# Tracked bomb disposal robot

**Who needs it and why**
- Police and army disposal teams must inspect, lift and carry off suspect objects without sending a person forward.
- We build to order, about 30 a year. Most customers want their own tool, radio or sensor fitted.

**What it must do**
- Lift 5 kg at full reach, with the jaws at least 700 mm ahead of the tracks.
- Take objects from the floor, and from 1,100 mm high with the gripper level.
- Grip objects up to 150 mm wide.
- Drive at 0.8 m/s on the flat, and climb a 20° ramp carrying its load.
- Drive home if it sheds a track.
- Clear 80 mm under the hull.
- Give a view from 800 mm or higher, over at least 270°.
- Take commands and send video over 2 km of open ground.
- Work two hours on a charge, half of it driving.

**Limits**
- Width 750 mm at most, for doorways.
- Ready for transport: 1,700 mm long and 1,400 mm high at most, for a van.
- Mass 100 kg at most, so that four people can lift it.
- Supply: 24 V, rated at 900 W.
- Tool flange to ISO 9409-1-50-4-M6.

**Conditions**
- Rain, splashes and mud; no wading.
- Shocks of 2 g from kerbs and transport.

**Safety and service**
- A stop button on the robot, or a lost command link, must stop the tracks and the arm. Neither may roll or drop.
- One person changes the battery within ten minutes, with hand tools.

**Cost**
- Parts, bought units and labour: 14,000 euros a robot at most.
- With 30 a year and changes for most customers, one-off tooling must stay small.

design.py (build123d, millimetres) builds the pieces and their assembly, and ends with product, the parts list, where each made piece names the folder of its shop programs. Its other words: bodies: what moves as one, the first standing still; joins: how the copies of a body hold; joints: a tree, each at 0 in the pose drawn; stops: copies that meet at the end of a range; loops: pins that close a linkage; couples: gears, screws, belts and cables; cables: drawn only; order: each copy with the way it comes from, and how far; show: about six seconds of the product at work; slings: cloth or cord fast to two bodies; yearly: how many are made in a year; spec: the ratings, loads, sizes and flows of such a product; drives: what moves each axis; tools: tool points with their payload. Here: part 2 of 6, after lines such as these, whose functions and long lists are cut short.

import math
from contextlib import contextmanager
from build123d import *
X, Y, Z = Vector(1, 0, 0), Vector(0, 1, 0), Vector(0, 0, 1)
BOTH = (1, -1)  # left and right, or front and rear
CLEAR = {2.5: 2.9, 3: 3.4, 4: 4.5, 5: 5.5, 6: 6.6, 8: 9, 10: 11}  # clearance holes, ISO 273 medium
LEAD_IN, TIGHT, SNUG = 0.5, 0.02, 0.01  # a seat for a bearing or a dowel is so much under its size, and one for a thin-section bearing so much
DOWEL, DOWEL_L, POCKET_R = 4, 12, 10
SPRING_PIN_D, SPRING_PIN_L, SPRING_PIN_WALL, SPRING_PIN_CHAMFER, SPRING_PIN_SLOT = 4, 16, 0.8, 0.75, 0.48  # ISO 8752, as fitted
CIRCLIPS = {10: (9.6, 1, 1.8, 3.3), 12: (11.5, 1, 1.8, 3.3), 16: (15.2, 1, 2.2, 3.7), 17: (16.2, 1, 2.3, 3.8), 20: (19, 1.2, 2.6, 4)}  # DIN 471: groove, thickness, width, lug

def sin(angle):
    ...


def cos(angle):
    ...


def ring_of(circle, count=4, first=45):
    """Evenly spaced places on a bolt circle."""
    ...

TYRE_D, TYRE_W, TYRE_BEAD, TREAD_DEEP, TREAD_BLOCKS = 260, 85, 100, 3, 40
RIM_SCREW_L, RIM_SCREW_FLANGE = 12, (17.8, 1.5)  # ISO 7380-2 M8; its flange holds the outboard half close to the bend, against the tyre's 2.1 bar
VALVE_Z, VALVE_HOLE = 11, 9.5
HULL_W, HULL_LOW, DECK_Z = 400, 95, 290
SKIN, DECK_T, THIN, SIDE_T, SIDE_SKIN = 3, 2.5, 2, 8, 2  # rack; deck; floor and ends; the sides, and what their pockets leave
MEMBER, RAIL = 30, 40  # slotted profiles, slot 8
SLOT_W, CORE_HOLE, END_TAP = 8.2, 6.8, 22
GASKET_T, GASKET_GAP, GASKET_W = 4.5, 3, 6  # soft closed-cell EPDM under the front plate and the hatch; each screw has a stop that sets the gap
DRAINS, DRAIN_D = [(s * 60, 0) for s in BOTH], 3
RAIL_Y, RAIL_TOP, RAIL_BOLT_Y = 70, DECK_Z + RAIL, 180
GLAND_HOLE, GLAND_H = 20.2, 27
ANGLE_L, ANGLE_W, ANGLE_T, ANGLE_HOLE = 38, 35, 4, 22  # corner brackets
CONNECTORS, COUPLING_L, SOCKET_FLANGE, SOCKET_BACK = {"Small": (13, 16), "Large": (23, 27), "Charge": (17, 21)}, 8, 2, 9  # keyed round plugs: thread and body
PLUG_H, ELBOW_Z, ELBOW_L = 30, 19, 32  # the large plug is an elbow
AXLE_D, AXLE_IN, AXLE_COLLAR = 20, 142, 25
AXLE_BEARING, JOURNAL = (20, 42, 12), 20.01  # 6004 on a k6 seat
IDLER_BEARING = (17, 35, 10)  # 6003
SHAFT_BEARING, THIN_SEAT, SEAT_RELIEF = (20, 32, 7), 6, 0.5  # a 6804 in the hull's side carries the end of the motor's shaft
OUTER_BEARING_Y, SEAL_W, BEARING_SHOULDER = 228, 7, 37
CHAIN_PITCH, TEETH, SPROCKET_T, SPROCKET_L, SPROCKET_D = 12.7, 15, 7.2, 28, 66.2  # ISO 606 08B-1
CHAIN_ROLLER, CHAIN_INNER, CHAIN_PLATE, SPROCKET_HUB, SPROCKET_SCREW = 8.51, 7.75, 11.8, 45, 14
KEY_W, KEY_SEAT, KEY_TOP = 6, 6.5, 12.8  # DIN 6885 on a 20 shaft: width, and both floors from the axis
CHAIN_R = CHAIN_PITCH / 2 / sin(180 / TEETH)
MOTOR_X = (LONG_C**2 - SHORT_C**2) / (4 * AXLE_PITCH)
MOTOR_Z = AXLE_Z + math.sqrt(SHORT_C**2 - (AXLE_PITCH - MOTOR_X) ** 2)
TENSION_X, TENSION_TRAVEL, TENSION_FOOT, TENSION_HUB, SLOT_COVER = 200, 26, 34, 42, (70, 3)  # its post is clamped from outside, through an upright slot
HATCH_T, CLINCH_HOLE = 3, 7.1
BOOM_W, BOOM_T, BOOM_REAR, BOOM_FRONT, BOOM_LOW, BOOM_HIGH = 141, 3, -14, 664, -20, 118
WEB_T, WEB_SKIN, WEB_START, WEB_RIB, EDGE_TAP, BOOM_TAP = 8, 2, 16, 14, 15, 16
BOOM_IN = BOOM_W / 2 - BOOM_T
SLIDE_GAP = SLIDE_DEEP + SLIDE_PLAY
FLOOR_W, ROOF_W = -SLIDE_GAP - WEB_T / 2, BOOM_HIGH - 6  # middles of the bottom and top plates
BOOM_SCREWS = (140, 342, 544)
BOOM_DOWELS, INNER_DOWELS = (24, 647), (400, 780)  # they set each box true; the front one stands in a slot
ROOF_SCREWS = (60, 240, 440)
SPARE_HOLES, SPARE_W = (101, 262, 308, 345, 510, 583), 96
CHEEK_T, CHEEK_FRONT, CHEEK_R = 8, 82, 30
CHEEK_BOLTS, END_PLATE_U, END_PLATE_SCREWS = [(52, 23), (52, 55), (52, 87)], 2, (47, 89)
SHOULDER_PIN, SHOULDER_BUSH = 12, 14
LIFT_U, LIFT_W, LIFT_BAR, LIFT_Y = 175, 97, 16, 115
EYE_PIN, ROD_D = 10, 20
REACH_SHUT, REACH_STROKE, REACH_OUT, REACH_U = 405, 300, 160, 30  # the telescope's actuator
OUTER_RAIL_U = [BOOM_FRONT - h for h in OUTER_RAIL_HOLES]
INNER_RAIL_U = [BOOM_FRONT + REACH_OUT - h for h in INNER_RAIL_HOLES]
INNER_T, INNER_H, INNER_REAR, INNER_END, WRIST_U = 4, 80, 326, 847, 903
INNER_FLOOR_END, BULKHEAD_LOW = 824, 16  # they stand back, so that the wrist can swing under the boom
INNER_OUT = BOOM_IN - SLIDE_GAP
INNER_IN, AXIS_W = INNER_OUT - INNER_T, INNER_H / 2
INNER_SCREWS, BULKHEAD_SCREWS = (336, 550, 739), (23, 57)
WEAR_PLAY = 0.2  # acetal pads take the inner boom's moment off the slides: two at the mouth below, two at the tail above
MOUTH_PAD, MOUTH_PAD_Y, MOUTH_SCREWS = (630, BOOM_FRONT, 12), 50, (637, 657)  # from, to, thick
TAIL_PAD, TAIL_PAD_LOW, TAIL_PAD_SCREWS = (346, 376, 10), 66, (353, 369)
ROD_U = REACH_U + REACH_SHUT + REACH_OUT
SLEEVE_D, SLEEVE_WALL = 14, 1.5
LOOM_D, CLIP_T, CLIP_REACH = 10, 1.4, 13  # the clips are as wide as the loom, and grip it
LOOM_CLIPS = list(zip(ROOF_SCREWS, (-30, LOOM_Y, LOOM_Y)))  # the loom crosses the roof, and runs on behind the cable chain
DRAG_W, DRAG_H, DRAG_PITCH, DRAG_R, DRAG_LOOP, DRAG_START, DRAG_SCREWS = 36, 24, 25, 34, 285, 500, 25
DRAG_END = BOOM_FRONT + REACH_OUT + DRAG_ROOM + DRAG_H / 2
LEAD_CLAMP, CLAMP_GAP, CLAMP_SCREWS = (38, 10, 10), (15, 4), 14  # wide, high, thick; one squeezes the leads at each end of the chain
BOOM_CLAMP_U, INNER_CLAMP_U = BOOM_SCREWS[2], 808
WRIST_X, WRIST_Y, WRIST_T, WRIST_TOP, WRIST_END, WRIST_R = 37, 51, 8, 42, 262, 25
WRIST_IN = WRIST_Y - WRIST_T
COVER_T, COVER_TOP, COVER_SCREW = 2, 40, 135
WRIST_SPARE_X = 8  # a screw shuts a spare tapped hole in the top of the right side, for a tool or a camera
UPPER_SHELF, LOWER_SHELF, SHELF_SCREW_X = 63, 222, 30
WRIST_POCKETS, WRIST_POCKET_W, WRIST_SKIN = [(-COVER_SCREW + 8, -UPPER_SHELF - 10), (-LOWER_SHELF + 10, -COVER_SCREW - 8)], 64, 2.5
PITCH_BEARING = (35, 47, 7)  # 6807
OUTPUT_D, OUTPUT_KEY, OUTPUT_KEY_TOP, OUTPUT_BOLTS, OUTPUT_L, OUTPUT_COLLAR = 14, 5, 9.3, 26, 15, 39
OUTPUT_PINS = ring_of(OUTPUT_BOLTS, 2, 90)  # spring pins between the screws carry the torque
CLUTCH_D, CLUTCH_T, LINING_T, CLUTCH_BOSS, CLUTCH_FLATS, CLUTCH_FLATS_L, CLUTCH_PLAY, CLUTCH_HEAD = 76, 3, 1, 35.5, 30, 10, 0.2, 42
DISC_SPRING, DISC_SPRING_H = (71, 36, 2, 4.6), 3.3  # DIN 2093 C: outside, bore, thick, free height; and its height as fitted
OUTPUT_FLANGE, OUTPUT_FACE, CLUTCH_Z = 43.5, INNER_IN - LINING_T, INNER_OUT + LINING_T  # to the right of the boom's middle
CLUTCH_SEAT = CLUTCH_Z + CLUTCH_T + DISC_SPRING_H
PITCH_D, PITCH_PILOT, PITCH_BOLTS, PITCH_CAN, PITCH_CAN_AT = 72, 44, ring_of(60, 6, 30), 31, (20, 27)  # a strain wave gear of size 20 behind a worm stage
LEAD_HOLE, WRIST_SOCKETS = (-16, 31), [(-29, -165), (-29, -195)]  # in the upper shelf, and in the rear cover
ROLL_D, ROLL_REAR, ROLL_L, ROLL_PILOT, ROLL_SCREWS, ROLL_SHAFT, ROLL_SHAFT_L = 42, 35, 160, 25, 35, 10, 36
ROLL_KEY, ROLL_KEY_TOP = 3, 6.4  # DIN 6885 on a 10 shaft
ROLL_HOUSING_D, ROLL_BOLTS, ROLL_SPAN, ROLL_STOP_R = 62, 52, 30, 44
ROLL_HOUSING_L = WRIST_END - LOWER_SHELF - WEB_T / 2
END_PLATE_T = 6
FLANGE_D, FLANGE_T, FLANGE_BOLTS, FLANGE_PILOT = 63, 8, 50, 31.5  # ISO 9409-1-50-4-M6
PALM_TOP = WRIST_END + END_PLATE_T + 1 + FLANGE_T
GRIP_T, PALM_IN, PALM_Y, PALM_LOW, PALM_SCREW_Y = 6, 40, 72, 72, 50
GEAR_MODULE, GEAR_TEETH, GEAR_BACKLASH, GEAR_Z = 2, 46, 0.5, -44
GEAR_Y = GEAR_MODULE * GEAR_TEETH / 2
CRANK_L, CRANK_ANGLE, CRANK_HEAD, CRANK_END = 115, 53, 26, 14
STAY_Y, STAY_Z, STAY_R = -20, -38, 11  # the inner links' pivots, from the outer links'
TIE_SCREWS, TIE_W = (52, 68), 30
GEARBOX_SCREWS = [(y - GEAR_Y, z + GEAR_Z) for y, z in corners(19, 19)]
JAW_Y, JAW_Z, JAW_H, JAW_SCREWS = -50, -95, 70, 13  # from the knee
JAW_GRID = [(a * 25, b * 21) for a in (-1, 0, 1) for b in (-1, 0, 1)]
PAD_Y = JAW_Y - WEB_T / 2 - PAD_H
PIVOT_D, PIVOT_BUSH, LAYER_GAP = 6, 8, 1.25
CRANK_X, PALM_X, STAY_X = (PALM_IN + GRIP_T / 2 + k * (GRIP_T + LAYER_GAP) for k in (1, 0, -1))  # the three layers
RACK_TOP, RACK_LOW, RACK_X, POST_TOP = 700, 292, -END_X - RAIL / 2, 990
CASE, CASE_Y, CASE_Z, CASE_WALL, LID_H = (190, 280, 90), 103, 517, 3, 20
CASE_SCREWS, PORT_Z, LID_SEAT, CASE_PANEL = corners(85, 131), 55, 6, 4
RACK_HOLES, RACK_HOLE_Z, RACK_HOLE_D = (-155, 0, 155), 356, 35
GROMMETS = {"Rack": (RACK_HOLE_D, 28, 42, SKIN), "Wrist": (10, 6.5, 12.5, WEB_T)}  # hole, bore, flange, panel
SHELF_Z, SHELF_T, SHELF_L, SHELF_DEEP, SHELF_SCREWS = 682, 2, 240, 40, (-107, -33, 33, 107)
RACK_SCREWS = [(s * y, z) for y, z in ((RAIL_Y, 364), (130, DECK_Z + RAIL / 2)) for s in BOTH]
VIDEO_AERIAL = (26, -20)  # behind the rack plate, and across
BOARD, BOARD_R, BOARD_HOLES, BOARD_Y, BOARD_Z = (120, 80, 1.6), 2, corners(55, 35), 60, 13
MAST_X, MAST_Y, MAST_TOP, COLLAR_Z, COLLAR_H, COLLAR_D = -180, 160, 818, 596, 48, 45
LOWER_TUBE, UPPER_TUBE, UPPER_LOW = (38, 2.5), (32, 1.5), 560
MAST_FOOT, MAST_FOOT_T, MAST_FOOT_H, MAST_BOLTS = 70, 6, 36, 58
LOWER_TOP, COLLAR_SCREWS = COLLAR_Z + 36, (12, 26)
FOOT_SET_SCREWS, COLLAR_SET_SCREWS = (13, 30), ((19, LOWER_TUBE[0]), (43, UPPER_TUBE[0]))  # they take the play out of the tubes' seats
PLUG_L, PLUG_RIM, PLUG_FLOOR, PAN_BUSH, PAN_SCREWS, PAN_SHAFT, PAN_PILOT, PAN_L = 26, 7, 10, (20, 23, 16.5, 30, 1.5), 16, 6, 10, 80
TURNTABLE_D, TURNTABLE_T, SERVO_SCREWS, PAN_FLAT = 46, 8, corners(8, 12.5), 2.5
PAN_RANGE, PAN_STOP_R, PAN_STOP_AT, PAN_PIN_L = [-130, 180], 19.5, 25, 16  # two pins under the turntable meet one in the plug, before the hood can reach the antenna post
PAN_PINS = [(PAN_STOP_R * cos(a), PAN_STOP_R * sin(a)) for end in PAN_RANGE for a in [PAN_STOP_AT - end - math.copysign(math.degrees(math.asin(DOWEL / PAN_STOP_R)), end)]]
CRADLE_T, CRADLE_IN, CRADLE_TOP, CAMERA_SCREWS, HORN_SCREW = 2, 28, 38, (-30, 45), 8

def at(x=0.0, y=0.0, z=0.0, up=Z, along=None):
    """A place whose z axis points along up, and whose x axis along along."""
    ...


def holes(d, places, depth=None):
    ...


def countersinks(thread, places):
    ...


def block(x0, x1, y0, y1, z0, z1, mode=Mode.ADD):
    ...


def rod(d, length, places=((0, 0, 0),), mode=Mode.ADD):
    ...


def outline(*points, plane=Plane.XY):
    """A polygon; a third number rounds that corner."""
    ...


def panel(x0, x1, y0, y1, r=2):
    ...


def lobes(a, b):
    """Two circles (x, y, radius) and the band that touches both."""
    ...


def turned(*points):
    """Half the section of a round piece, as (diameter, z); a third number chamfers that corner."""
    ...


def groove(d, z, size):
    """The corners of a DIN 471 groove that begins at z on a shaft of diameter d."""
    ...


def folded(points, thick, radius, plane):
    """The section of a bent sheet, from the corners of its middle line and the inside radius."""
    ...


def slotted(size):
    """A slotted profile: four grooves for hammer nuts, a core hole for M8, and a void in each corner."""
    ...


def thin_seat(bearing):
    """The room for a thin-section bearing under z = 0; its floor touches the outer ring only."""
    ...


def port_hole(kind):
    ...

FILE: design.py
def boom_root(front, r):
    return outline((BOOM_REAR, BOOM_LOW, 14), (front, BOOM_LOW, r), (front, BOOM_HIGH, r), (BOOM_REAR, BOOM_HIGH, 8))


def dowel_seats(stations, heights):
    """A hole for the rear dowel of each plate, and a slot for its front one."""
    with BuildSketch() as seats:
        with Locations(*[(stations[0], w) for w in heights]):
            Circle(DOWEL / 2 + 0.1)
        with Locations(*[(stations[1], w) for w in heights]):
            SlotCenterToCenter(1, DOWEL + 0.2)
    return seats.sketch


def boom_side(side):
    """u lies along x and w along y; the left plate's outer face looks down."""
    with BuildPart() as plate:
        extrude(boom_root(BOOM_FRONT, 2), BOOM_T / 2, both=True)
        holes(SHOULDER_BUSH, [(0, 0)])
        holes(LIFT_BAR, [(LIFT_U, LIFT_W)])
        extrude(dowel_seats(BOOM_DOWELS, (FLOOR_W, ROOF_W)), BOOM_T, both=True, mode=Mode.SUBTRACT)
        holes(10.2, [(REACH_U, AXIS_W)])
        holes(CLEAR[5], [(u, w) for u in BOOM_SCREWS for w in (FLOOR_W, ROOF_W)] + CHEEK_BOLTS + [(END_PLATE_U, w) for w in END_PLATE_SCREWS])
        holes(6.6, [(u, SPARE_W) for u in SPARE_HOLES])
        countersinks(4, [at(u, AXIS_W, -side * BOOM_T / 2, -Z * side) for u in OUTER_RAIL_U])
    return plate.part


def make_left_boom_side():
    return boom_side(1)


def make_right_boom_side():
    return boom_side(-1)


def make_boom_cheek():
    with BuildPart() as cheek:
        extrude(boom_root(CHEEK_FRONT, CHEEK_R), CHEEK_T / 2, both=True)
        holes(SHOULDER_BUSH, [(0, 0)])
        holes(CLEAR[5], CHEEK_BOLTS + [(END_PLATE_U, w) for w in END_PLATE_SCREWS])
    return cheek.part


def edge_taps(thread, places, half, depth=EDGE_TAP):
    """Tapped holes in both edges of a plate that lies between two others."""
    holes(thread, [at(x, s * half, 0, Y * s) for x in places for s in BOTH], depth)


def edge_dowels(places, half, wall):
    edge_taps(DOWEL - TIGHT, places, half, DOWEL_L - wall + 2)


def windows(stations, y0, y1):
    """Two rows of openings that lighten a plate, with a rib at each station."""
    with BuildSketch() as sketch:
        for a, b in zip(stations, stations[1:]):
            with Locations(*[((a + b) / 2, s * (y0 + y1) / 2) for s in BOTH]):
                RectangleRounded(b - a - WEB_RIB, y1 - y0, 8)
    return sketch.sketch


def make_boom_floor():
    with BuildPart() as plate:
        extrude(panel(WEB_START, BOOM_FRONT, -BOOM_IN, BOOM_IN, 1), WEB_T / 2, both=True)
        extrude(windows((WEB_START + 6, *BOOM_SCREWS, MOUTH_PAD[0] + 5), 9, BOOM_IN - 9), WEB_T, both=True, mode=Mode.SUBTRACT)
        holes(CLEAR[4], [(u, 0) for u in OUTER_RAIL_U] + [(u, s * MOUTH_PAD_Y) for u in MOUTH_SCREWS for s in BOTH])
        edge_dowels(BOOM_DOWELS, BOOM_IN, BOOM_T)
        edge_taps(5, BOOM_SCREWS, BOOM_IN, BOOM_TAP)
    return plate.part


ROOF_RIBS = sorted([*ROOF_SCREWS, *BOOM_SCREWS[:2], DRAG_START + 10])
ROOF_POCKETS = [(a + WEB_RIB / 2, b - WEB_RIB / 2) for a, b in [*zip(ROOF_RIBS, ROOF_RIBS[1:]), (BOOM_SCREWS[2], BOOM_DOWELS[1])]]
ROOF_POCKET_W = 2 * BOOM_IN - 18


def make_boom_roof():
    with BuildPart() as plate:
        extrude(panel(END_PLATE_U - WEB_T / 2, BOOM_FRONT, -BOOM_IN, BOOM_IN, 1), WEB_T / 2, both=True)
        with BuildSketch(Plane.XY.offset(WEB_T / 2 - WEB_SKIN)):  # pockets underneath
            for a, b in ROOF_POCKETS:
                with Locations(((a + b) / 2, 0)):
                    RectangleRounded(b - a, ROOF_POCKET_W, POCKET_R)
        extrude(amount=-WEB_T, mode=Mode.SUBTRACT)
        holes(5, [(u, y - CLIP_REACH) for u, y in LOOM_CLIPS])
        holes(4, [(u, s * y) for u, y in ((DRAG_START + 10, DRAG_SCREWS), (BOOM_CLAMP_U, CLAMP_SCREWS)) for s in BOTH])
        edge_taps(5, BOOM_SCREWS, BOOM_IN, BOOM_TAP)
        edge_dowels(BOOM_DOWELS, BOOM_IN, BOOM_T)
    return plate.part


def make_boom_end_plate():
    with BuildPart() as plate:
        extrude(panel(14, ROOF_W - WEB_T / 2, -BOOM_IN, BOOM_IN, 1), WEB_T / 2, both=True)
        extrude(panel(34, ROOF_W - 20, -42, 42, 12), WEB_T, both=True, mode=Mode.SUBTRACT)  # the actuator's lead passes here
        edge_taps(5, END_PLATE_SCREWS, BOOM_IN)
    return plate.part


INNER_WEBS = (WEB_T / 2, INNER_H - WEB_T / 2)  # middles of its floor and roof


def inner_side():
    with BuildPart() as plate:
        with BuildSketch():
            add(outline((INNER_REAR, 0, 2), (WRIST_U, 0), (WRIST_U, INNER_H), (INNER_REAR, INNER_H, 2)))
            with Locations((WRIST_U, AXIS_W)):
                Circle(INNER_H / 2)
            add(dowel_seats(INNER_DOWELS, INNER_WEBS), mode=Mode.SUBTRACT)
        extrude(amount=INNER_T / 2, both=True)
        holes(10.2, [(ROD_U, AXIS_W)])
        holes(CLEAR[4], [(u, AXIS_W) for u in INNER_RAIL_U] + [(u, w) for u in INNER_SCREWS for w in INNER_WEBS] + [(u, INNER_WEBS[1]) for u in TAIL_PAD_SCREWS])
        holes(CLEAR[5], [(INNER_END - WEB_T / 2, w) for w in BULKHEAD_SCREWS])
    return plate.part


def make_left_inner_side():
    with BuildPart() as plate:
        add(inner_side())
        holes(OUTPUT_D + 0.2, [(WRIST_U, AXIS_W)])
        holes(CLEAR[5], [(WRIST_U + u, AXIS_W + w) for u, w in ring_of(OUTPUT_BOLTS)])
    return plate.part


def make_right_inner_side():
    with BuildPart() as plate:
        add(inner_side())
        holes(CLUTCH_BOSS + CLUTCH_PLAY, [(WRIST_U, AXIS_W)])
    return plate.part


def inner_web(front, stations):
    with BuildPart() as plate:
        extrude(panel(INNER_REAR, front, -INNER_IN, INNER_IN, 1), WEB_T / 2, both=True)
        extrude(windows(stations, 7, INNER_IN - 9), WEB_T, both=True, mode=Mode.SUBTRACT)
        edge_taps(4, INNER_SCREWS, INNER_IN, 12)
        edge_dowels(INNER_DOWELS, INNER_IN, INNER_T)
    return plate.part


def make_inner_floor():
    with BuildPart() as plate:
        add(inner_web(INNER_FLOOR_END, (*INNER_SCREWS, INNER_FLOOR_END)))
        holes(CLEAR[4], [(u, 0) for u in INNER_RAIL_U])
    return plate.part


INNER_POCKETS, INNER_POCKET_W = [(BOOM_FRONT - 10, INNER_CLAMP_U - WEB_RIB / 2)], 2 * INNER_IN - 28


def make_inner_roof():
    with BuildPart() as plate:
        add(inner_web(INNER_END, (TAIL_PAD_SCREWS[1], INNER_SCREWS[1], BOOM_FRONT - 10)))
        for a, b in INNER_POCKETS:
            extrude(Plane.XY.offset(WEB_T / 2 - WEB_SKIN) * panel(a, b, -INNER_POCKET_W / 2, INNER_POCKET_W / 2, POCKET_R), WEB_T, dir=-Z, mode=Mode.SUBTRACT)
        holes(4, [(u, s * y) for u, y in ((DRAG_END, DRAG_SCREWS), (INNER_CLAMP_U, CLAMP_SCREWS)) for s in BOTH])
        edge_taps(4, TAIL_PAD_SCREWS, INNER_IN)
    return plate.part


def make_inner_bulkhead():
    with BuildPart() as plate:
        extrude(panel(BULKHEAD_LOW, INNER_H - WEB_T, -INNER_IN, INNER_IN, 1), WEB_T / 2, both=True)
        extrude(panel(BULKHEAD_LOW + 10, INNER_H - WEB_T - 10, -32, 32, 10), WEB_T, both=True, mode=Mode.SUBTRACT)
        edge_taps(5, BULKHEAD_SCREWS, INNER_IN)
    return plate.part


def wear_pad(pad, low, high):
    """Its upper face runs on the other boom, and has a lead-in at each end."""
    rear, front, thick = pad
    with BuildPart() as part:
        extrude(outline((rear, low), (front, low), (front, high - 1), (front - 2, high), (rear + 2, high), (rear, high - 1)), thick / 2, both=True)
    return part.part


def make_mouth_pad():
    with BuildPart() as pad:
        add(wear_pad(MOUTH_PAD, -SLIDE_GAP, -WEAR_PLAY))
        holes(4, [at(u, up=Y) for u in MOUTH_SCREWS])
    return pad.part


def make_tail_pad():
    with BuildPart() as pad:
        add(wear_pad(TAIL_PAD, TAIL_PAD_LOW, ROOF_W - WEB_T / 2 - WEAR_PLAY))
        countersinks(4, [at(u, INNER_WEBS[1], TAIL_PAD[2] / 2) for u in TAIL_PAD_SCREWS])
    return pad.part


def make_lead_clamp():
    """A bridge that stands on y = 0."""
    (wide, high, thick), (gap_w, gap_h) = LEAD_CLAMP, CLAMP_GAP
    half = [(gap_w / 2, gap_h, 1), (gap_w / 2, 0), (wide / 2, 0), (wide / 2, high, 1)]
    with BuildPart() as clamp:
        extrude(outline(*half, *[(-x, *rest) for x, *rest in half[::-1]]), thick / 2, both=True)
        holes(CLEAR[4], [at(s * CLAMP_SCREWS, up=Y) for s in BOTH])
    return clamp.part


def cut_bar(d, length, wall=0):
    with BuildPart() as bar:
        rod(d, length)
        if wall:
            holes(d - 2 * wall, [(0, 0)])
    return bar.part


def make_rear_pin():
    return cut_bar(EYE_PIN, BOOM_W - 0.2)


def make_rod_pin():
    return cut_bar(EYE_PIN, 2 * INNER_OUT - 0.2)


def make_rear_sleeve():
    return cut_bar(SLEEVE_D, BOOM_IN - ROD_D / 2 - 0.2, SLEEVE_WALL)


def make_rod_sleeve():
    return cut_bar(SLEEVE_D, INNER_IN - ROD_D / 2 - 0.2, SLEEVE_WALL)


# ================================================================ wrist
SHELF_PLACES = [(s * SHELF_SCREW_X, -z) for s in BOTH for z in (UPPER_SHELF, LOWER_SHELF)]
WRIST_SCREWS = {"left": SHELF_PLACES[1:], "right": SHELF_PLACES}  # on the left, the pitch motor takes the place of the upper front one


def wrist_side(side):
    """The inner face looks up."""
    with BuildPart() as plate:
        extrude(outline((-WRIST_X, -WRIST_END), (WRIST_X, -WRIST_END), (WRIST_X, WRIST_TOP, WRIST_R), (-WRIST_X, WRIST_TOP, WRIST_R)), WRIST_T / 2, both=True)
        for low, high in WRIST_POCKETS:
            extrude(Plane.XY.offset(WRIST_SKIN - WRIST_T / 2) * panel(-WRIST_POCKET_W / 2, WRIST_POCKET_W / 2, low, high, POCKET_R), WRIST_T, dir=Z, mode=Mode.SUBTRACT)
        holes(CLEAR[5], WRIST_SCREWS[side])
        holes(4, [at(s * WRIST_X, -COVER_SCREW, 0, X * s) for s in BOTH], 12)
    return plate.part


def make_left_wrist_side():
    with BuildPart() as plate:
        add(wrist_side("left"))
        add(Pos(0, 0, WRIST_T / 2) * thin_seat(PITCH_BEARING), mode=Mode.SUBTRACT)
        holes(PITCH_BEARING[1] - 4, [(0, 0)])
    return plate.part


def make_right_wrist_side():
    with BuildPart() as plate:
        add(wrist_side("right"))
        holes(4, [at(WRIST_SPARE_X, WRIST_TOP, 0, Y)], 12)
        holes(PITCH_PILOT + 0.2, [(0, 0)])
        countersinks(5, [at(x, y, -WRIST_T / 2, -Z) for x, y in PITCH_BOLTS])
    return plate.part


def make_front_wrist_cover():
    with BuildPart() as cover:
        extrude(panel(-WRIST_Y, WRIST_Y, -WRIST_END, -COVER_TOP, 1), COVER_T)
        holes(CLEAR[4], [(s * (WRIST_Y - WRIST_T / 2), -COVER_SCREW) for s in BOTH])
    return cover.part


def make_rear_wrist_cover():
    with BuildPart() as cover:
        add(make_front_wrist_cover())
        holes(port_hole("Small"), WRIST_SOCKETS)
    return cover.part


SHELF_X = WRIST_X - 0.2


def wrist_shelf():
    with BuildPart() as shelf:
        extrude(panel(-SHELF_X, SHELF_X, -WRIST_IN, WRIST_IN, 1), WEB_T / 2, both=True)
        edge_taps(5, (-SHELF_SCREW_X, SHELF_SCREW_X), WRIST_IN)
    return shelf.part


def make_upper_shelf():
    """It is cut away for the roll motor and the pitch motor."""
    roll, can = ROLL_REAR / 2 + 1.5, PITCH_CAN_AT[0] - PITCH_CAN / 2 - 2.5
    with BuildPart() as shelf:
        extrude(outline((-SHELF_X, -WRIST_IN, 1), (SHELF_X, -WRIST_IN, 1), (SHELF_X, -roll, 1), (-roll, -roll, 10), (-roll, roll, 10), (can, roll, 1), (can, WRIST_IN, 1), (-SHELF_X, WRIST_IN, 1)), WEB_T / 2, both=True)
        holes(5, [at(x * SHELF_SCREW_X, s * WRIST_IN, 0, Y * s) for x, s in ((1, -1), (-1, -1), (-1, 1))], EDGE_TAP)
        holes(GROMMETS["Wrist"][0], [LEAD_HOLE])
    return shelf.part


def make_lower_shelf():
    with BuildPart() as shelf:
        add(wrist_shelf())
        holes(ROLL_PILOT + 0.2, [(0, 0)])
        holes(CLEAR[4], ring_of(ROLL_BOLTS))
        countersinks(4, [at(x, y, -WEB_T / 2, -Z) for x, y in ring_of(ROLL_SCREWS, first=0)])
    return shelf.part


def make_wrist_end_plate():
    with BuildPart() as plate:
        extrude(panel(-WRIST_X - COVER_T, WRIST_X + COVER_T, -WRIST_Y, WRIST_Y), END_PLATE_T)
        holes(BEARING_SHOULDER, [(0, 0)])
        holes(4, ring_of(ROLL_BOLTS))
        holes(6 - TIGHT, [(0, ROLL_STOP_R)])  # for the stop pin
    return plate.part


def make_output_hub():
    journal, bore = PITCH_BEARING[0], OUTPUT_D + 0.02
    with BuildPart() as hub:
        revolve(turned((bore, 0, LEAD_IN), (OUTPUT_COLLAR, 0, LEAD_IN), (OUTPUT_COLLAR, 6), (journal, 6), (journal, OUTPUT_L, LEAD_IN), (bore, OUTPUT_L, LEAD_IN)), Axis.Z)
        block(0, OUTPUT_KEY_TOP, -OUTPUT_KEY / 2, OUTPUT_KEY / 2, 0, OUTPUT_L, Mode.SUBTRACT)
        holes(5, ring_of(OUTPUT_BOLTS))
        holes(SPRING_PIN_D, OUTPUT_PINS)
    return hub.part


def make_pitch_pivot():
    """It carries the wrist's left bearing; z runs outward from the middle of the boom."""
    journal, shoulder = PITCH_BEARING[0], WRIST_IN + THIN_SEAT
    with BuildPart() as pivot:
        revolve(turned((0, WRIST_IN - 0.5), (journal, WRIST_IN - 0.5, LEAD_IN), (journal, shoulder), (OUTPUT_COLLAR - 1, shoulder), (OUTPUT_COLLAR - 1, INNER_IN, LEAD_IN), (OUTPUT_D, INNER_IN), (OUTPUT_D, INNER_OUT, LEAD_IN), (0, INNER_OUT)), Axis.Z)
        holes(5, ring_of(OUTPUT_BOLTS))
    return pivot.part


def make_clutch_hub():
    """It is screwed and pinned tight on the gear's output, so that its length sets the spring."""
    bore, top = OUTPUT_D + 0.02, CLUTCH_SEAT + CLUTCH_T
    with BuildPart() as hub:
        revolve(turned((bore, OUTPUT_FACE, LEAD_IN), (CLUTCH_BOSS, OUTPUT_FACE, LEAD_IN), (CLUTCH_BOSS, CLUTCH_SEAT), (CLUTCH_HEAD, CLUTCH_SEAT), (CLUTCH_HEAD, top, LEAD_IN), (bore, top, LEAD_IN)), Axis.Z)
        for s in BOTH:
            block(s * CLUTCH_FLATS / 2, s * CLUTCH_HEAD, -CLUTCH_HEAD, CLUTCH_HEAD, OUTPUT_FACE, OUTPUT_FACE + CLUTCH_FLATS_L, Mode.SUBTRACT)
        holes(CLEAR[5], ring_of(OUTPUT_BOLTS), top)
        holes(SPRING_PIN_D, OUTPUT_PINS, top)
    return hub.part


def make_clutch_disc():
    with BuildPart() as disc:
        rod(CLUTCH_D, CLUTCH_T)
        with BuildSketch():  # it slides on the hub's two flats
            Circle((CLUTCH_BOSS + CLUTCH_PLAY) / 2)
            Rectangle(CLUTCH_FLATS + CLUTCH_PLAY, CLUTCH_D, mode=Mode.INTERSECT)
        extrude(amount=CLUTCH_T, mode=Mode.SUBTRACT)
    return disc.part


def make_clutch_lining():
    with BuildPart() as lining:
        rod(CLUTCH_D, LINING_T)
        holes(CLUTCH_BOSS + 2 * CLUTCH_PLAY, [(0, 0)])
    return lining.part


def make_roll_housing():
    seat, wide = AXLE_BEARING[1] - TIGHT, AXLE_BEARING[2]
    upper = ROLL_SPAN - wide
    with BuildPart() as housing:
        revolve(turned((seat, 0, LEAD_IN), (ROLL_HOUSING_D, 0, LEAD_IN), (ROLL_HOUSING_D, ROLL_HOUSING_L, LEAD_IN), (seat, ROLL_HOUSING_L, LEAD_IN), (seat, upper), (BEARING_SHOULDER, upper), (BEARING_SHOULDER, wide), (seat, wide)), Axis.Z)
        holes(CLEAR[4], ring_of(ROLL_BOLTS))
    return housing.part


def make_roll_spindle():
    """z = 0 lies at the lower bearing's seat; the motor's keyed shaft floats in the bore."""
    face, top, d, bore = WRIST_END - PALM_TOP, ROLL_SPAN + 4, JOURNAL, ROLL_SHAFT + 0.02
    with BuildPart() as spindle:
        revolve(turned((bore, face - 3, LEAD_IN), (FLANGE_PILOT - 0.04, face - 3, LEAD_IN), (FLANGE_PILOT - 0.04, face), (FLANGE_D, face, LEAD_IN), (FLANGE_D, face + FLANGE_T, LEAD_IN), (AXLE_COLLAR, face + FLANGE_T), (AXLE_COLLAR, 0), (d, 0),
                       *groove(d, ROLL_SPAN, 20), (d, top, LEAD_IN), (bore, top, LEAD_IN)), Axis.Z)
        block(0, ROLL_KEY_TOP, -ROLL_KEY / 2, ROLL_KEY / 2, face - 3, top, Mode.SUBTRACT)
        holes(6, ring_of(FLANGE_BOLTS))
        holes(6 - TIGHT, [(FLANGE_BOLTS / 2, 0)])  # for the dowel
    return spindle.part


# ================================================================ gripper; flat pieces are drawn with x outward and y up
def make_palm_roof():
    with BuildPart() as roof:
        extrude(panel(-PALM_Y, PALM_Y, -PALM_IN, PALM_IN, 1), WEB_T / 2, both=True)
        holes(FLANGE_PILOT + 0.2, [(0, 0)])
        holes(CLEAR[6], ring_of(FLANGE_BOLTS))
        holes(6.02, [(FLANGE_BOLTS / 2, 0)])
        holes(6 - TIGHT, [(-ROLL_STOP_R, 0)])  # for the stop pin
        edge_taps(4, (-PALM_SCREW_Y, PALM_SCREW_Y), PALM_IN, 14)
    return roof.part


def palm_plate(side):
    stay_y, stay_z = GEAR_Y + STAY_Y, GEAR_Z + STAY_Z
    half = [(PALM_Y, 1.5, 3), (PALM_Y, -PALM_LOW, 6), (stay_y + STAY_R + 4, -PALM_LOW, 4), (stay_y + STAY_R - 1, stay_z - STAY_R, 8)]
    with BuildPart() as plate:
        extrude(outline(*half, *[(-y, z, r) for y, z, r in half[::-1]]), GRIP_T / 2, both=True)
        holes(PITCH_BEARING[0] + 1, [(-GEAR_Y, GEAR_Z)])
        holes(5, [(GEAR_Y, GEAR_Z), (stay_y, stay_z), (-stay_y, stay_z)])
        countersinks(4, [at(y, z, side * GRIP_T / 2, Z * side) for y, z in GEARBOX_SCREWS + [(s * PALM_SCREW_Y, -WEB_T / 2) for s in BOTH]])
    return plate.part


def make_front_palm_plate():
    return palm_plate(1)


def make_rear_palm_plate():
    return palm_plate(-1)

def gear_sector(teeth):
    """Involute teeth, 20 degrees, counted from the one that meshes as the jaws stand."""
    base, root, tip = GEAR_Y * cos(20), GEAR_Y - 1.25 * GEAR_MODULE, GEAR_Y + GEAR_MODULE
    roll = lambda r: math.degrees(math.sqrt(r * r - base * base) / base - math.acos(base / r))
    half = lambda r: 90 / GEAR_TEETH - math.degrees(GEAR_BACKLASH / 4 / GEAR_Y) + roll(GEAR_Y) - roll(r)
    flanks = [[(r * cos(a), r * sin(a)) for r in (root, GEAR_Y - 0.6, tip)[::-s] for a in [270 - CRANK_ANGLE + k * 360 / GEAR_TEETH + s * half(r)]] for k in teeth for s in (-1, 1)]
    with BuildSketch() as sector:
        with BuildLine():
            for flank, following in zip(flanks, flanks[1:]):
                Line(flank[-1], following[0])
            for flank in flanks:
                ThreePointArc(*flank)
            Polyline(flanks[-1][-1], (CRANK_HEAD, -CRANK_HEAD / 2), (0, CRANK_HEAD - 2), flanks[0][0])
        make_face()
    return sector.sketch


def crank(teeth):
    """An outer link, along x, with the toothed sector that ties it to its neighbour."""
    with BuildPart() as link:
        with BuildSketch():
            add(lobes((0, 0, CRANK_HEAD), (CRANK_L, 0, CRANK_END)))
            add(gear_sector(teeth))
        extrude(amount=GRIP_T / 2, both=True)
        holes(PIVOT_BUSH, [(CRANK_L, 0)])
        holes(CLEAR[4], [(s, 0) for s in TIE_SCREWS])
    return link.part


def make_driven_crank():
    with BuildPart() as link:
        add(crank(range(-3, 8)))
        holes(OUTPUT_D + 0.2, [(0, 0)])
        holes(CLEAR[5], ring_of(OUTPUT_BOLTS))
        holes(SPRING_PIN_D, OUTPUT_PINS)
    return link.part


def make_following_crank():
    with BuildPart() as link:
        add(crank([k + 0.5 for k in range(-4, 7)]))
        holes(PIVOT_BUSH, [(0, 0)])
    return link.part


def make_crank_tie():
    half = CRANK_X - GRIP_T / 2
    with BuildPart() as tie:
        extrude(panel((sum(TIE_SCREWS) - TIE_W) / 2, (sum(TIE_SCREWS) + TIE_W) / 2, -half, half, 1), WEB_T / 2, both=True)
        edge_taps(4, TIE_SCREWS, half, 10)
    return tie.part


def make_inner_link():
    with BuildPart() as link:
        extrude(lobes((0, 0, STAY_R), (CRANK_L, 0, STAY_R)), GRIP_T / 2, both=True)
        holes(PIVOT_BUSH, [(0, 0), (CRANK_L, 0)])
    return link.part


def make_finger():
    """The origin lies at the knee."""
    inner, outer, low = PAD_Y + 2, JAW_Y + 20, JAW_Z - JAW_H / 2
    with BuildPart() as finger:
        extrude(outline((21, 9, 12), (-8, 18, 12), (inner, -56, 20), (inner, low - 3, 2), (JAW_Y + 2, low - 3, 4), (outer, low + 16, 8), (outer, -62, 30)), GRIP_T / 2, both=True)
        holes(5, [(0, 0), (STAY_Y, STAY_Z)])
        holes(CLEAR[4], [(JAW_Y, JAW_Z + s * JAW_SCREWS) for s in BOTH])
    return finger.part


def make_jaw():
    with BuildPart() as jaw:
        extrude(panel(-JAW_H / 2, JAW_H / 2, -PALM_IN, PALM_IN, 1), WEB_T / 2, both=True)
        holes(CLEAR[4], JAW_GRID)
        edge_taps(4, (-JAW_SCREWS, JAW_SCREWS), PALM_IN, 10)
    return jaw.part


# ================================================================ rack and mast
def make_rack_plate():
    with BuildPart() as plate:
        extrude(panel(-HULL_W / 2, HULL_W / 2, RACK_LOW, RACK_TOP, 6), SKIN)
        holes(RACK_HOLE_D, [(y, RACK_HOLE_Z) for y in RACK_HOLES])
        holes(CLEAR[5], [(s * CASE_Y + y, CASE_Z + z) for s in BOTH for y, z in CASE_SCREWS] + [(y, SHELF_Z) for y in SHELF_SCREWS])
        holes(CLEAR[6], RACK_SCREWS + [(s * RAIL_Y, SHELF_Z) for s in BOTH])
        holes(3, [(x - CASE_Y, CASE_Z - BOARD_Y + y) for x, y in BOARD_HOLES])  # for the radios
    return plate.part


def make_rack_upright():
    with BuildPart() as upright:
        extrude(slotted(RAIL), RACK_TOP - RAIL_TOP)
        holes(8, [at(up=-Z)], END_TAP)
    return upright.part


def make_antenna_post():
    with BuildPart() as post:
        extrude(slotted(RAIL), POST_TOP - RAIL_TOP)
        holes(8, [at(up=-Z), at(z=POST_TOP - RAIL_TOP)], END_TAP)
    return post.part


def make_antenna_shelf():
    top = RACK_TOP - SHELF_Z - SHELF_T / 2
    with BuildPart() as shelf:
        extrude(folded([(-SHELF_T / 2, -12), (-SHELF_T / 2, top), (-SHELF_DEEP, top)], SHELF_T, SHELF_T, Plane.XZ), SHELF_L / 2, both=True)
        holes(CLEAR[5], [at(y=y, up=X) for y in SHELF_SCREWS])
        holes(CLEAR[6], [at(y=s * RAIL_Y, up=X) for s in BOTH] + [at(-VIDEO_AERIAL[0], VIDEO_AERIAL[1])])
    return shelf.part


def bare_board():
    with BuildPart() as board:
        extrude(panel(-BOARD[0] / 2, BOARD[0] / 2, -BOARD[1] / 2, BOARD[1] / 2, BOARD_R), BOARD[2])
        holes(3.2, BOARD_HOLES)
    return board.part


def make_main_board():
    return bare_board()


def make_motor_board():
    return bare_board()


MAST_SCREW_Z = 22  # the screw that pins the tube in the foot, above the deck


def make_mast_foot():
    bore = LOWER_TUBE[0] + 0.2
    with BuildPart() as foot:
        revolve(turned((28, 0), (MAST_FOOT, 0, LEAD_IN), (MAST_FOOT, MAST_FOOT_T, LEAD_IN), (COLLAR_D + 1, MAST_FOOT_T), (COLLAR_D + 1, MAST_FOOT_H, LEAD_IN), (bore, MAST_FOOT_H, LEAD_IN), (bore, MAST_FOOT_T), (28, MAST_FOOT_T)), Axis.Z)
        holes(CLEAR[5], ring_of(MAST_BOLTS))
        holes(4, [at(0, COLLAR_D / 2, MAST_SCREW_Z, Y), *[at(-COLLAR_D / 2, 0, z, -X) for z in FOOT_SET_SCREWS]], 8)
        holes(DRAIN_D, [at(0, MAST_FOOT / 2, MAST_FOOT_T / 2, Y)], MAST_FOOT / 2)
    return foot.part


def make_lower_mast():
    low = DECK_Z + MAST_FOOT_T
    with BuildPart() as tube:
        add(cut_bar(LOWER_TUBE[0], LOWER_TOP - low, LOWER_TUBE[1]))
        holes(4.1, [at(0, LOWER_TUBE[0] / 2, z - low, Y) for z in (DECK_Z + MAST_SCREW_Z, *[COLLAR_Z + z for z in COLLAR_SCREWS])], 6)
    return tube.part


def make_upper_mast():
    with BuildPart() as tube:
        add(cut_bar(UPPER_TUBE[0], MAST_TOP - UPPER_LOW, UPPER_TUBE[1]))
        holes(4.1, [at(0, UPPER_TUBE[0] / 2, COLLAR_Z + z - UPPER_LOW, Y) for z in COLLAR_SCREWS], 6)
        holes(CLEAR[4], [at(0, -UPPER_TUBE[0] / 2, MAST_TOP - PLUG_L + PLUG_FLOOR / 2 - UPPER_LOW, -Y)], 6)
    return tube.part


def make_mast_collar():
    lower, upper, step = LOWER_TUBE[0] + 0.2, UPPER_TUBE[0] + 0.2, LOWER_TOP - COLLAR_Z
    seam = [(COLLAR_D + 1, step - 6), (COLLAR_D, step - 6), (COLLAR_D, step - 4.4), (COLLAR_D + 1, step - 4.4)]  # it sets off the top ring
    with BuildPart() as collar:
        revolve(turned((lower, 0, LEAD_IN), (COLLAR_D + 1, 0, 1), *seam, (COLLAR_D + 1, step - 2), (COLLAR_D - 3, step + 4), (COLLAR_D - 3, COLLAR_H, 1), (upper, COLLAR_H, LEAD_IN), (upper, step), (lower, step)), Axis.Z)
        holes(4, [at(0, COLLAR_D / 2, z, Y) for z in COLLAR_SCREWS] + [at(-COLLAR_D / 2, 0, z, -X) for z, _ in COLLAR_SET_SCREWS], 8)
    return collar.part


def pan_stop(r):
    """On the plug's rim, looking outward."""
    return Rot(0, 0, PAN_STOP_AT) * at(r, 0, PLUG_RIM / 2, X)


def make_mast_plug():
    d, seat, pilot = UPPER_TUBE[0] - 2 * UPPER_TUBE[1] - 0.2, PAN_BUSH[1], PAN_PILOT + 0.02
    with BuildPart() as plug:
        revolve(turned((pilot, -PLUG_L, LEAD_IN), (d, -PLUG_L, LEAD_IN), (d, 0), (UPPER_TUBE[0], 0), (UPPER_TUBE[0], PLUG_RIM, LEAD_IN), (seat, PLUG_RIM, LEAD_IN), (seat, PLUG_FLOOR - PLUG_L), (pilot, PLUG_FLOOR - PLUG_L)), Axis.Z)
        holes(CLEAR[2.5], ring_of(PAN_SCREWS, 2, 0))
        holes(4, [at(0, -d / 2, PLUG_FLOOR / 2 - PLUG_L, -Y)], d / 2)
        holes(DOWEL - TIGHT, [pan_stop(UPPER_TUBE[0] / 2)], 8)
    return plug.part


def make_turntable():
    d, bore = PAN_BUSH[0] - 0.1, PAN_SHAFT + 0.02
    with BuildPart() as table:
        revolve(turned((bore, -PAN_BUSH[2], LEAD_IN), (d, -PAN_BUSH[2], LEAD_IN), (d, 0), (TURNTABLE_D, 0, LEAD_IN), (TURNTABLE_D, TURNTABLE_T, LEAD_IN), (bore, TURNTABLE_T)), Axis.Z)
        countersinks(3, [at(x, y, 0, -Z) for x, y in SERVO_SCREWS])
        holes(4, [at(TURNTABLE_D / 2, 0, TURNTABLE_T / 2, X)], TURNTABLE_D / 2 - 1)
        holes(DOWEL - TIGHT, PAN_PINS)
    return table.part


def make_camera_cradle():
    """The origin lies on the tilt axis."""
    y, top = CRADLE_IN + CRADLE_T / 2, CRADLE_TOP - CRADLE_T / 2
    with BuildPart() as cradle:
        extrude(folded([(-y, -30), (-y, top), (y, top), (y, -30)], CRADLE_T, CRADLE_T, Plane.YZ), 70, both=True)
        extrude(outline((-42, 45), (-42, 10, 20), (-20, -24, 6), (52, -6, 14), (62, 22, 6), (62, 45), plane=Plane.XZ), 2 * y, both=True, mode=Mode.INTERSECT)
        holes(CLEAR[5], [at(up=Y)])
        holes(CLEAR[3], [at(HORN_SCREW + 1, up=Y)])
        holes(CLEAR[6], [(x, 0) for x in CAMERA_SCREWS])
    return cradle.part


# ================================================================ standard parts
BUTTON_HEADS = {3: (5.7, 1.65, 2), 4: (7.6, 2.2, 2.5), 5: (9.5, 2.75, 3), 6: (10.5, 3.3, 4), 8: (14, 4.4, 5)}  # ISO 7380: across, high, key
CAP_HEADS = {2.5: (4.5, 2), 3: (5.5, 2.5), 4: (7, 3), 5: (8.5, 4), 6: (10, 5), 8: (13, 6)}  # ISO 4762: across, key
HEXAGON_HEADS = {6: (10, 4), 8: (13, 5.3), 10: (16, 6.4)}  # ISO 4017: flats, high
LOCK_NUTS = {5: (8, 4.7, 6.2), 6: (10, 5.2, 7), 8: (13, 6.8, 9.2)}  # ISO 7040: flats, thread, high
HAMMER_NUTS = {30: (16, 4.2, 1.8, 1.6), 40: (19, 5, 2.5, 2.2)}  # long, thick, bevel, neck
HAMMER_W = 7.8
BEARING_SPLIT = {AXLE_BEARING: 27, IDLER_BEARING: 22.8, PITCH_BEARING: 39.5, SHAFT_BEARING: 23.8}  # outside of the inner ring
BUSHES = {"finger": (PIVOT_D, PIVOT_BUSH, 6, 12, 1), "shoulder": (SHOULDER_PIN, SHOULDER_BUSH, 12, 20, 1), "pan": PAN_BUSH}  # bore, seat, long, flange, its thickness
WASHER_6, STOP_WASHER, HEAVY_WASHER, LOCK_WASHER = (6.4, 12, 1.6), (6.4, 17, GASKET_GAP), (8.4, 21, 4), (10.7, 21, 2.5)  # ISO 7089, DIN 7349 twice, DIN 25201
SHOULDER_L, SHOULDER_THREAD = GRIP_T + LAYER_GAP + 0.25, 6


def hexagon(flats, z, high, mode=Mode.ADD):
    with BuildSketch() as sketch:
        RegularPolygon(flats / 2, 6, major_radius=False)
    extrude(Plane.XY.offset(z) * sketch.sketch, high, mode=mode)


def round_piece(*points):
    with BuildPart() as piece:
        revolve(turned(*points), Axis.Z)
    return piece.part


def ring(bore, d, z0, z1):
    return round_piece((bore, z0), (d, z0), (d, z1), (bore, z1))


def make_button_screw(d, length):
    wide, high, key = BUTTON_HEADS[d]
    with BuildPart() as screw:
        with BuildSketch(Plane.XZ):
            with BuildLine():
                Polyline((wide / 2, 0.15 * high), (wide / 2, 0), (d / 2, 0), (d / 2, 0.1 * d - length), (0.4 * d, -length), (0, -length), (0, high), (0.62 * key, high))
                RadiusArc((0.62 * key, high), (wide / 2, 0.15 * high), 0.55 * wide)
            make_face()
        revolve(axis=Axis.Z)
        hexagon(key, high, -0.6 * high, Mode.SUBTRACT)
    return screw.part


def make_rim_screw():
    wide, thick = RIM_SCREW_FLANGE
    with BuildPart() as screw:
        add(make_button_screw(8, RIM_SCREW_L))
        revolve(turned((0, 0), (wide, 0), (wide, thick, LEAD_IN), (0, thick)), Axis.Z)
    return screw.part


def make_cap_screw(d, length):
    wide, key = CAP_HEADS[d]
    with BuildPart() as screw:
        revolve(turned((0, -length), (d, -length, 0.1 * d), (d, 0), (wide, 0), (wide, d, 0.1 * d), (0, d)), Axis.Z)
        hexagon(key, d, -0.55 * d, Mode.SUBTRACT)
    return screw.part


def make_countersunk_screw(d, length):
    with BuildPart() as screw:
        revolve(turned((0, -length), (d, -length, 0.1 * d), (d, -0.62 * d), (2.24 * d, 0), (0, 0)), Axis.Z)
        hexagon(BUTTON_HEADS[d][2], 0, -0.45 * d, Mode.SUBTRACT)
    return screw.part


def make_hexagon_screw(d, length):
    flats, high = HEXAGON_HEADS[d]
    with BuildPart() as screw:
        revolve(turned((0, -length), (d, -length, 0.1 * d), (d, 0), (0, 0)), Axis.Z)
        hexagon(flats, 0, high)
    return screw.part


def make_standoff():
    return ring(4, CLINCH_HOLE, 0, THIN + GASKET_GAP)


def make_set_screw(d, length):
    with BuildPart() as screw:
        revolve(turned((0, -length), (d, -length, 0.1 * d), (d, 0), (0, 0)), Axis.Z)
        hexagon(d / 2, 0, -0.4 * d, Mode.SUBTRACT)
    return screw.part


def make_tapping_screw():
    with BuildPart() as screw:
        revolve(turned((0, -9.5), (0.7, -9.5), (3.5, -6.7), (3.5, 0), (6.6, 0), (6.6, 1.7), (4.5, 2.9), (0, 2.9)), Axis.Z)
        block(-1.8, 1.8, -0.4, 0.4, 1.4, 3, Mode.SUBTRACT)
        block(-0.4, 0.4, -1.8, 1.8, 1.4, 3, Mode.SUBTRACT)
    return screw.part


def make_shoulder_screw():
    d, low = PIVOT_D - 0.04, -SHOULDER_L - SHOULDER_THREAD
    with BuildPart() as screw:
        revolve(turned((0, low), (5, low, LEAD_IN), (5, -SHOULDER_L), (d, -SHOULDER_L), (d, 0), (11, 0), (11, 2.5, 0.8), (0, 2.5)), Axis.Z)
        hexagon(3, 2.5, -2, Mode.SUBTRACT)
    return screw.part


def make_lock_nut(d):
    flats, thread, high = LOCK_NUTS[d]
    with BuildPart() as nut:
        hexagon(flats, 0, thread)
        revolve(turned((0, thread), (flats - 0.5, thread), (flats - 0.5, high, 0.55), (0, high)), Axis.Z)
        holes(d, [(0, 0)])
    return nut.part


def make_thin_nut(d, flats, high):
    with BuildPart() as nut:
        hexagon(flats, 0, high)
        holes(d, [(0, 0)])
    return nut.part


def make_hammer_nut(size):
    long, thick, bevel, neck = HAMMER_NUTS[size]
    x, r = HAMMER_W / 2, 0.45 * HAMMER_W
    plan = lambda y: outline((x, y, r), (-x, y), (-x, -y, r), (x, -y))  # two corners are round, so that it turns one way only
    with BuildPart() as nut:
        extrude(plan(long / 2), thick, dir=-Z)
        extrude(outline((long / 2, 0), (-long / 2, 0), (-long / 2, bevel - thick), (bevel - long / 2, -thick), (long / 2 - bevel, -thick), (long / 2, bevel - thick), plane=Plane.YZ), long, both=True, mode=Mode.INTERSECT)
        extrude(plan(x), neck, dir=Z)
        holes(6, [(0, 0)])
    return nut.part


def make_washer(bore, d, thick):
    return ring(bore, d, 0, thick)


def make_disc_spring():
    """As it sits."""
    d, bore, thick, _ = DISC_SPRING
    return round_piece((bore, DISC_SPRING_H - thick), (d - 1, 0), (d, 0), (d, thick), (bore + 1, DISC_SPRING_H), (bore, DISC_SPRING_H))


def make_dowel(d, length):
    return round_piece((0, 0), (d, 0, 0.1 * d), (d, length, 0.1 * d), (0, length))


def make_spring_pin():
    with BuildPart() as pin:
        with Locations((0, 0, -SPRING_PIN_L / 2)):
            Cylinder(SPRING_PIN_D / 2, SPRING_PIN_L)
            chamfer(pin.edges().filter_by(GeomType.CIRCLE), SPRING_PIN_CHAMFER, 0.5 * SPRING_PIN_WALL)
            Cylinder(SPRING_PIN_D / 2 - SPRING_PIN_WALL, SPRING_PIN_L, mode=Mode.SUBTRACT)
        with Locations((0, -SPRING_PIN_D / 2, -SPRING_PIN_L / 2)):
            Box(SPRING_PIN_SLOT, SPRING_PIN_D, SPRING_PIN_L, mode=Mode.SUBTRACT)
    return pin.part


def make_circlip(size):
    floor, thick, wide, lug = CIRCLIPS[size]
    gap = 0.18 * size
    with BuildPart() as clip:
        with BuildSketch():
            with Locations((0, 0.2 * wide)):
                Circle(floor / 2 + 0.8 * wide)
            Rectangle(gap + 2 * lug, size, align=(Align.CENTER, Align.MAX))
            Circle(floor / 2 + lug, mode=Mode.INTERSECT)
            Circle(floor / 2, mode=Mode.SUBTRACT)
            Rectangle(gap, size, align=(Align.CENTER, Align.MAX), mode=Mode.SUBTRACT)
        extrude(amount=thick)
        holes(lug / 2, [(s * (gap + lug) / 2, -math.sqrt((floor + lug) ** 2 - (gap + lug) ** 2) / 2) for s in BOTH])
    return clip.part


def make_key(length):
    with BuildPart() as key:
        with BuildSketch():
            SlotOverall(length, KEY_W)
        extrude(amount=KEY_W)
    return key.part


def make_inner_ring(bearing):
    bore, _, wide = bearing
    return round_piece((bore, 0, 0.3), (BEARING_SPLIT[bearing], 0), (BEARING_SPLIT[bearing], wide), (bore, wide, 0.3))


def make_outer_ring(bearing):
    (_, d, wide), split = bearing, BEARING_SPLIT[bearing] + 0.1
    return round_piece((split, 0), (d, 0, 0.3), (d, wide, 0.3), (split, wide))


def make_bush(kind):
    bore, seat, long, flange, thick = BUSHES[kind]
    return round_piece((bore, thick - long), (seat, thick - long, 0.4), (seat, 0), (flange, 0), (flange, thick), (bore, thick, 0.3))


def make_shaft_seal():
    d, seat = AXLE_COLLAR, AXLE_BEARING[1]
    return round_piece((d + 2, 0), (seat, 0), (seat, SEAL_W, LEAD_IN), (seat - 3, SEAL_W), (seat - 3, 2), (d + 5, 2), (d + 5, 6), (d + 2, 6), (d, 4.5))


def make_corner_bracket():
    """A cast angle with two gussets; its legs lie along x and z."""
    with BuildPart() as bracket:
        extrude(outline((0, 0), (ANGLE_L, 0), (ANGLE_L, ANGLE_T), (ANGLE_T, ANGLE_L), (0, ANGLE_L), plane=Plane.XZ), ANGLE_W / 2, both=True)
        block(ANGLE_T, ANGLE_L, 3 - ANGLE_W / 2, ANGLE_W / 2 - 3, ANGLE_T, ANGLE_L, Mode.SUBTRACT)
        holes(CLEAR[6], [at(ANGLE_HOLE), at(z=ANGLE_HOLE, up=X)])
    return bracket.part


def make_gland():
    with BuildPart() as gland:
        revolve(turned((0, -8), (20, -8, LEAD_IN), (20, 0), (24, 0), (24, 1), (20, 1), (20, 9), (24, 9), (24, 22), (18, GLAND_H), (0, GLAND_H)), Axis.Z)
        hexagon(25, 1, 5.5)
        hexagon(25, 9, 10)
        holes(11.5, [(0, 0)])
    return gland.part


def make_socket(kind):
    """The panel's face lies on z = 0; the plug's ring is screwed onto its front."""
    d, body = CONNECTORS[kind]
    front = SOCKET_FLANGE + COUPLING_L
    return round_piece((0, -SOCKET_BACK), (d, -SOCKET_BACK, LEAD_IN), (d, 0), (body + 1, 0), (body + 1, SOCKET_FLANGE), (d, SOCKET_FLANGE), (d, front, LEAD_IN), (0, front))


def make_plug(kind):
    """Its mouth lies on z = 0; an elbow's lead leaves along x."""
    d, body = CONNECTORS[kind]
    with BuildPart() as plug:
        revolve(turned((d, 0), (body, 0, LEAD_IN), (body, 10), (body - 2, 10), (body - 2, PLUG_H, 2), (0, PLUG_H), (0, COUPLING_L), (d, COUPLING_L)), Axis.Z)
        if kind == "Large":
            rod(17, ELBOW_L, [at(z=ELBOW_Z, up=X)])
    return plug.part


def make_grommet(kind):
    (hole, bore, flange, thick), lip = GROMMETS[kind], 2.2
    return round_piece((bore, -lip), (flange, -lip, 1), (flange, 0), (hole, 0), (hole, thick), (flange, thick), (flange, thick + lip, 1), (bore, thick + lip))


def make_cable_clip(d, reach, screw=5):
    """A P-clip; the origin lies under its screw, the cable runs along y."""
    with BuildPart() as clip:
        with BuildSketch(Plane.XZ):
            with Locations((-reach, d / 2 + CLIP_T)):
                Circle(d / 2 + CLIP_T)
            with Locations((-reach, 0)):
                Rectangle(reach + 6, 2 * CLIP_T + 0.2, align=Align.MIN)
            with Locations((-reach, d / 2 + CLIP_T)):
                Circle(d / 2, mode=Mode.SUBTRACT)
        extrude(amount=6, both=True)
        holes(screw + 0.3, [(0, 0)])
    return clip.part


# ================================================================ bought units of the drive
TYRE_WALL = [(TYRE_BEAD / 2, 15), (TYRE_BEAD / 2, 22.5), (51.5, 24.8), (60, 28.6), (64, 34)]  # the bead, which lies in the rim's flange


def tyre_section(wall):
    """The outside of the tyre's section, or what lies a wall further in."""
    top, half = TYRE_D / 2 - wall, TYRE_W / 2 - wall
    bead = [(TYRE_BEAD / 2, TYRE_WALL[0][1]), (68, half - 8)] if wall else TYRE_WALL[1:]
    shoulder = (top - 9 + wall / 4, half - 9 + wall / 3)
    with BuildSketch(Plane.XZ) as section:
        with BuildLine():
            Polyline((TYRE_BEAD / 2, 0), *bead)
            ThreePointArc(bead[-1], (92, half), shoulder)
            RadiusArc(shoulder, (top, 0), 70 - wall)
            mirror(about=Plane.XZ)
        make_face()
    return section.sketch


def make_tyre():
    crown = TYRE_D / 2
    with BuildPart() as tyre:
        revolve(tyre_section(0), Axis.Z)
        revolve(tyre_section(7), Axis.Z, mode=Mode.SUBTRACT)
        for z in (-9, 9):
            add(ring(TYRE_D - 2 * TREAD_DEEP - 1, TYRE_D + 2, z - 1.5, z + 1.5), mode=Mode.SUBTRACT)
        for side in BOTH:  # a rib round each sidewall, a groove round each shoulder, and staggered cuts across it
            add(ring(2 * crown - 54, 2 * crown - 50, side * (TYRE_W / 2 - 4), side * (TYRE_W / 2 - 0.2)))
            add(ring(2 * crown - 15, TYRE_D + 2, side * 22, side * 24.5), mode=Mode.SUBTRACT)
            cut = outline((crown - TREAD_DEEP - 1, side * 10), (crown - 11, side * 31.5), (crown - 22, side * 41), (crown + 2, side * 44), (crown + 2, side * 10), plane=Plane.XZ)
            cut = extrude(cut, 1.6, both=True, mode=Mode.PRIVATE)
            with PolarLocations(0, TREAD_BLOCKS, side * 90 / TREAD_BLOCKS):
                add(cut, mode=Mode.SUBTRACT)
    return tyre.part


def make_inner_tube():
    stem = TYRE_BEAD / 2 - 9
    with BuildPart() as tube:
        revolve(tyre_section(7), Axis.Z)
        revolve(offset(tyre_section(7), -1.2, kind=Kind.INTERSECTION, mode=Mode.PRIVATE), Axis.Z, mode=Mode.SUBTRACT)
        rod(8, 13, [at(TYRE_BEAD / 2 + 0.5, 0, VALVE_Z, -X)])
        rod(6, 20, [(stem, 0, VALVE_Z)])
    return tube.part


def sprocket_teeth():
    """A tooth gap points along x."""
    seat = CHAIN_ROLLER / 2 + 0.08
    gap = lobes((CHAIN_R, 0, seat), (CHAIN_R + 5, 0, seat + 2.5))
    with BuildSketch() as teeth:
        Circle(SPROCKET_D / 2)
        with PolarLocations(0, TEETH):
            add(gap, mode=Mode.SUBTRACT)
    return teeth.sketch


def make_sprocket(long, rows, screw):
    """The keyway points along x."""
    with BuildPart() as sprocket:
        for row in range(rows):
            extrude(Plane.XY.offset(row * (long - SPROCKET_T)) * sprocket_teeth(), SPROCKET_T)
        rod(SPROCKET_HUB, long)
        holes(AXLE_D, [(0, 0)])
        block(0, KEY_TOP, -KEY_W / 2, KEY_W / 2, 0, long, Mode.SUBTRACT)
        holes(6, [at(0, SPROCKET_HUB / 2, screw, Y)], SPROCKET_HUB / 2)
    return sprocket.part


def ball_race(play):
    split, balls, half = BEARING_SPLIT[IDLER_BEARING] + play, sum(IDLER_BEARING[:2]) / 2 + play, IDLER_BEARING[2] / 2
    return (split, -half), (split, -2 - play / 2), (balls, -2 - play / 2), (balls, 2 + play / 2), (split, 2 + play / 2), (split, half)


def make_tension_sprocket():
    half = IDLER_BEARING[2] / 2
    with BuildPart() as sprocket:
        extrude(sprocket_teeth(), SPROCKET_T / 2, both=True)
        Cylinder(TENSION_HUB / 2, 2 * half)
        revolve(turned((0, -half), *ball_race(0.1), (0, half)), Axis.Z, mode=Mode.SUBTRACT)
    return sprocket.part


def make_tension_ring():
    bore, _, wide = IDLER_BEARING
    return round_piece((bore, -wide / 2, 0.3), *ball_race(0), (bore, wide / 2, 0.3))


def make_chain(*sprockets):
    """The loop from the motor, at the origin, counter-clockwise round the other sprockets; the motor's has a gap straight up."""
    centres, step, plates, waist = [Vector(), *[Vector(x - MOTOR_X, z - MOTOR_Z) for x, z in sprockets]], 360 / TEETH, 3.3, 0.8 * CHAIN_PLATE
    runs = [b - a for a, b in zip(centres, centres[1:] + centres[:1])]
    ways = [math.degrees(math.atan2(run.Y, run.X)) for run in runs]
    ahead, rollers = (180 - ways[-1]) / step % 1, []
    for centre, run, come, go in zip(centres, runs, ways[-1:] + ways, ways):
        wrap = (go - come) % 360 / step
        while ahead < wrap + run.length / CHAIN_PITCH:
            turn = come - 90 + step * min(ahead, wrap)
            rollers.append(centre + Vector(cos(turn), sin(turn)) * CHAIN_R + run.normalized() * max(ahead - wrap, 0) * CHAIN_PITCH)
            ahead += 1
        ahead -= wrap + run.length / CHAIN_PITCH
    with BuildPart() as chain:
        with BuildSketch(Plane.XY.offset(CHAIN_INNER / 2), Plane.XY.offset(-CHAIN_INNER / 2 - plates)):
            for wide, mode in ((2 * CHAIN_R + waist, Mode.ADD), (2 * CHAIN_R - waist, Mode.SUBTRACT)):
                for centre, run, way in zip(centres, runs, ways):
                    with Locations(Location(centre + run / 2, way)):
                        SlotCenterToCenter(run.length, wide, mode=mode)
            if len(centres) > 2:
                Polygon(*centres, align=None, mode=Mode.SUBTRACT)
            with Locations(*rollers):
                Circle(CHAIN_PLATE / 2)
        extrude(amount=plates)
        with Locations(*rollers):
            Cylinder(CHAIN_ROLLER / 2, CHAIN_INNER)
    return chain.part
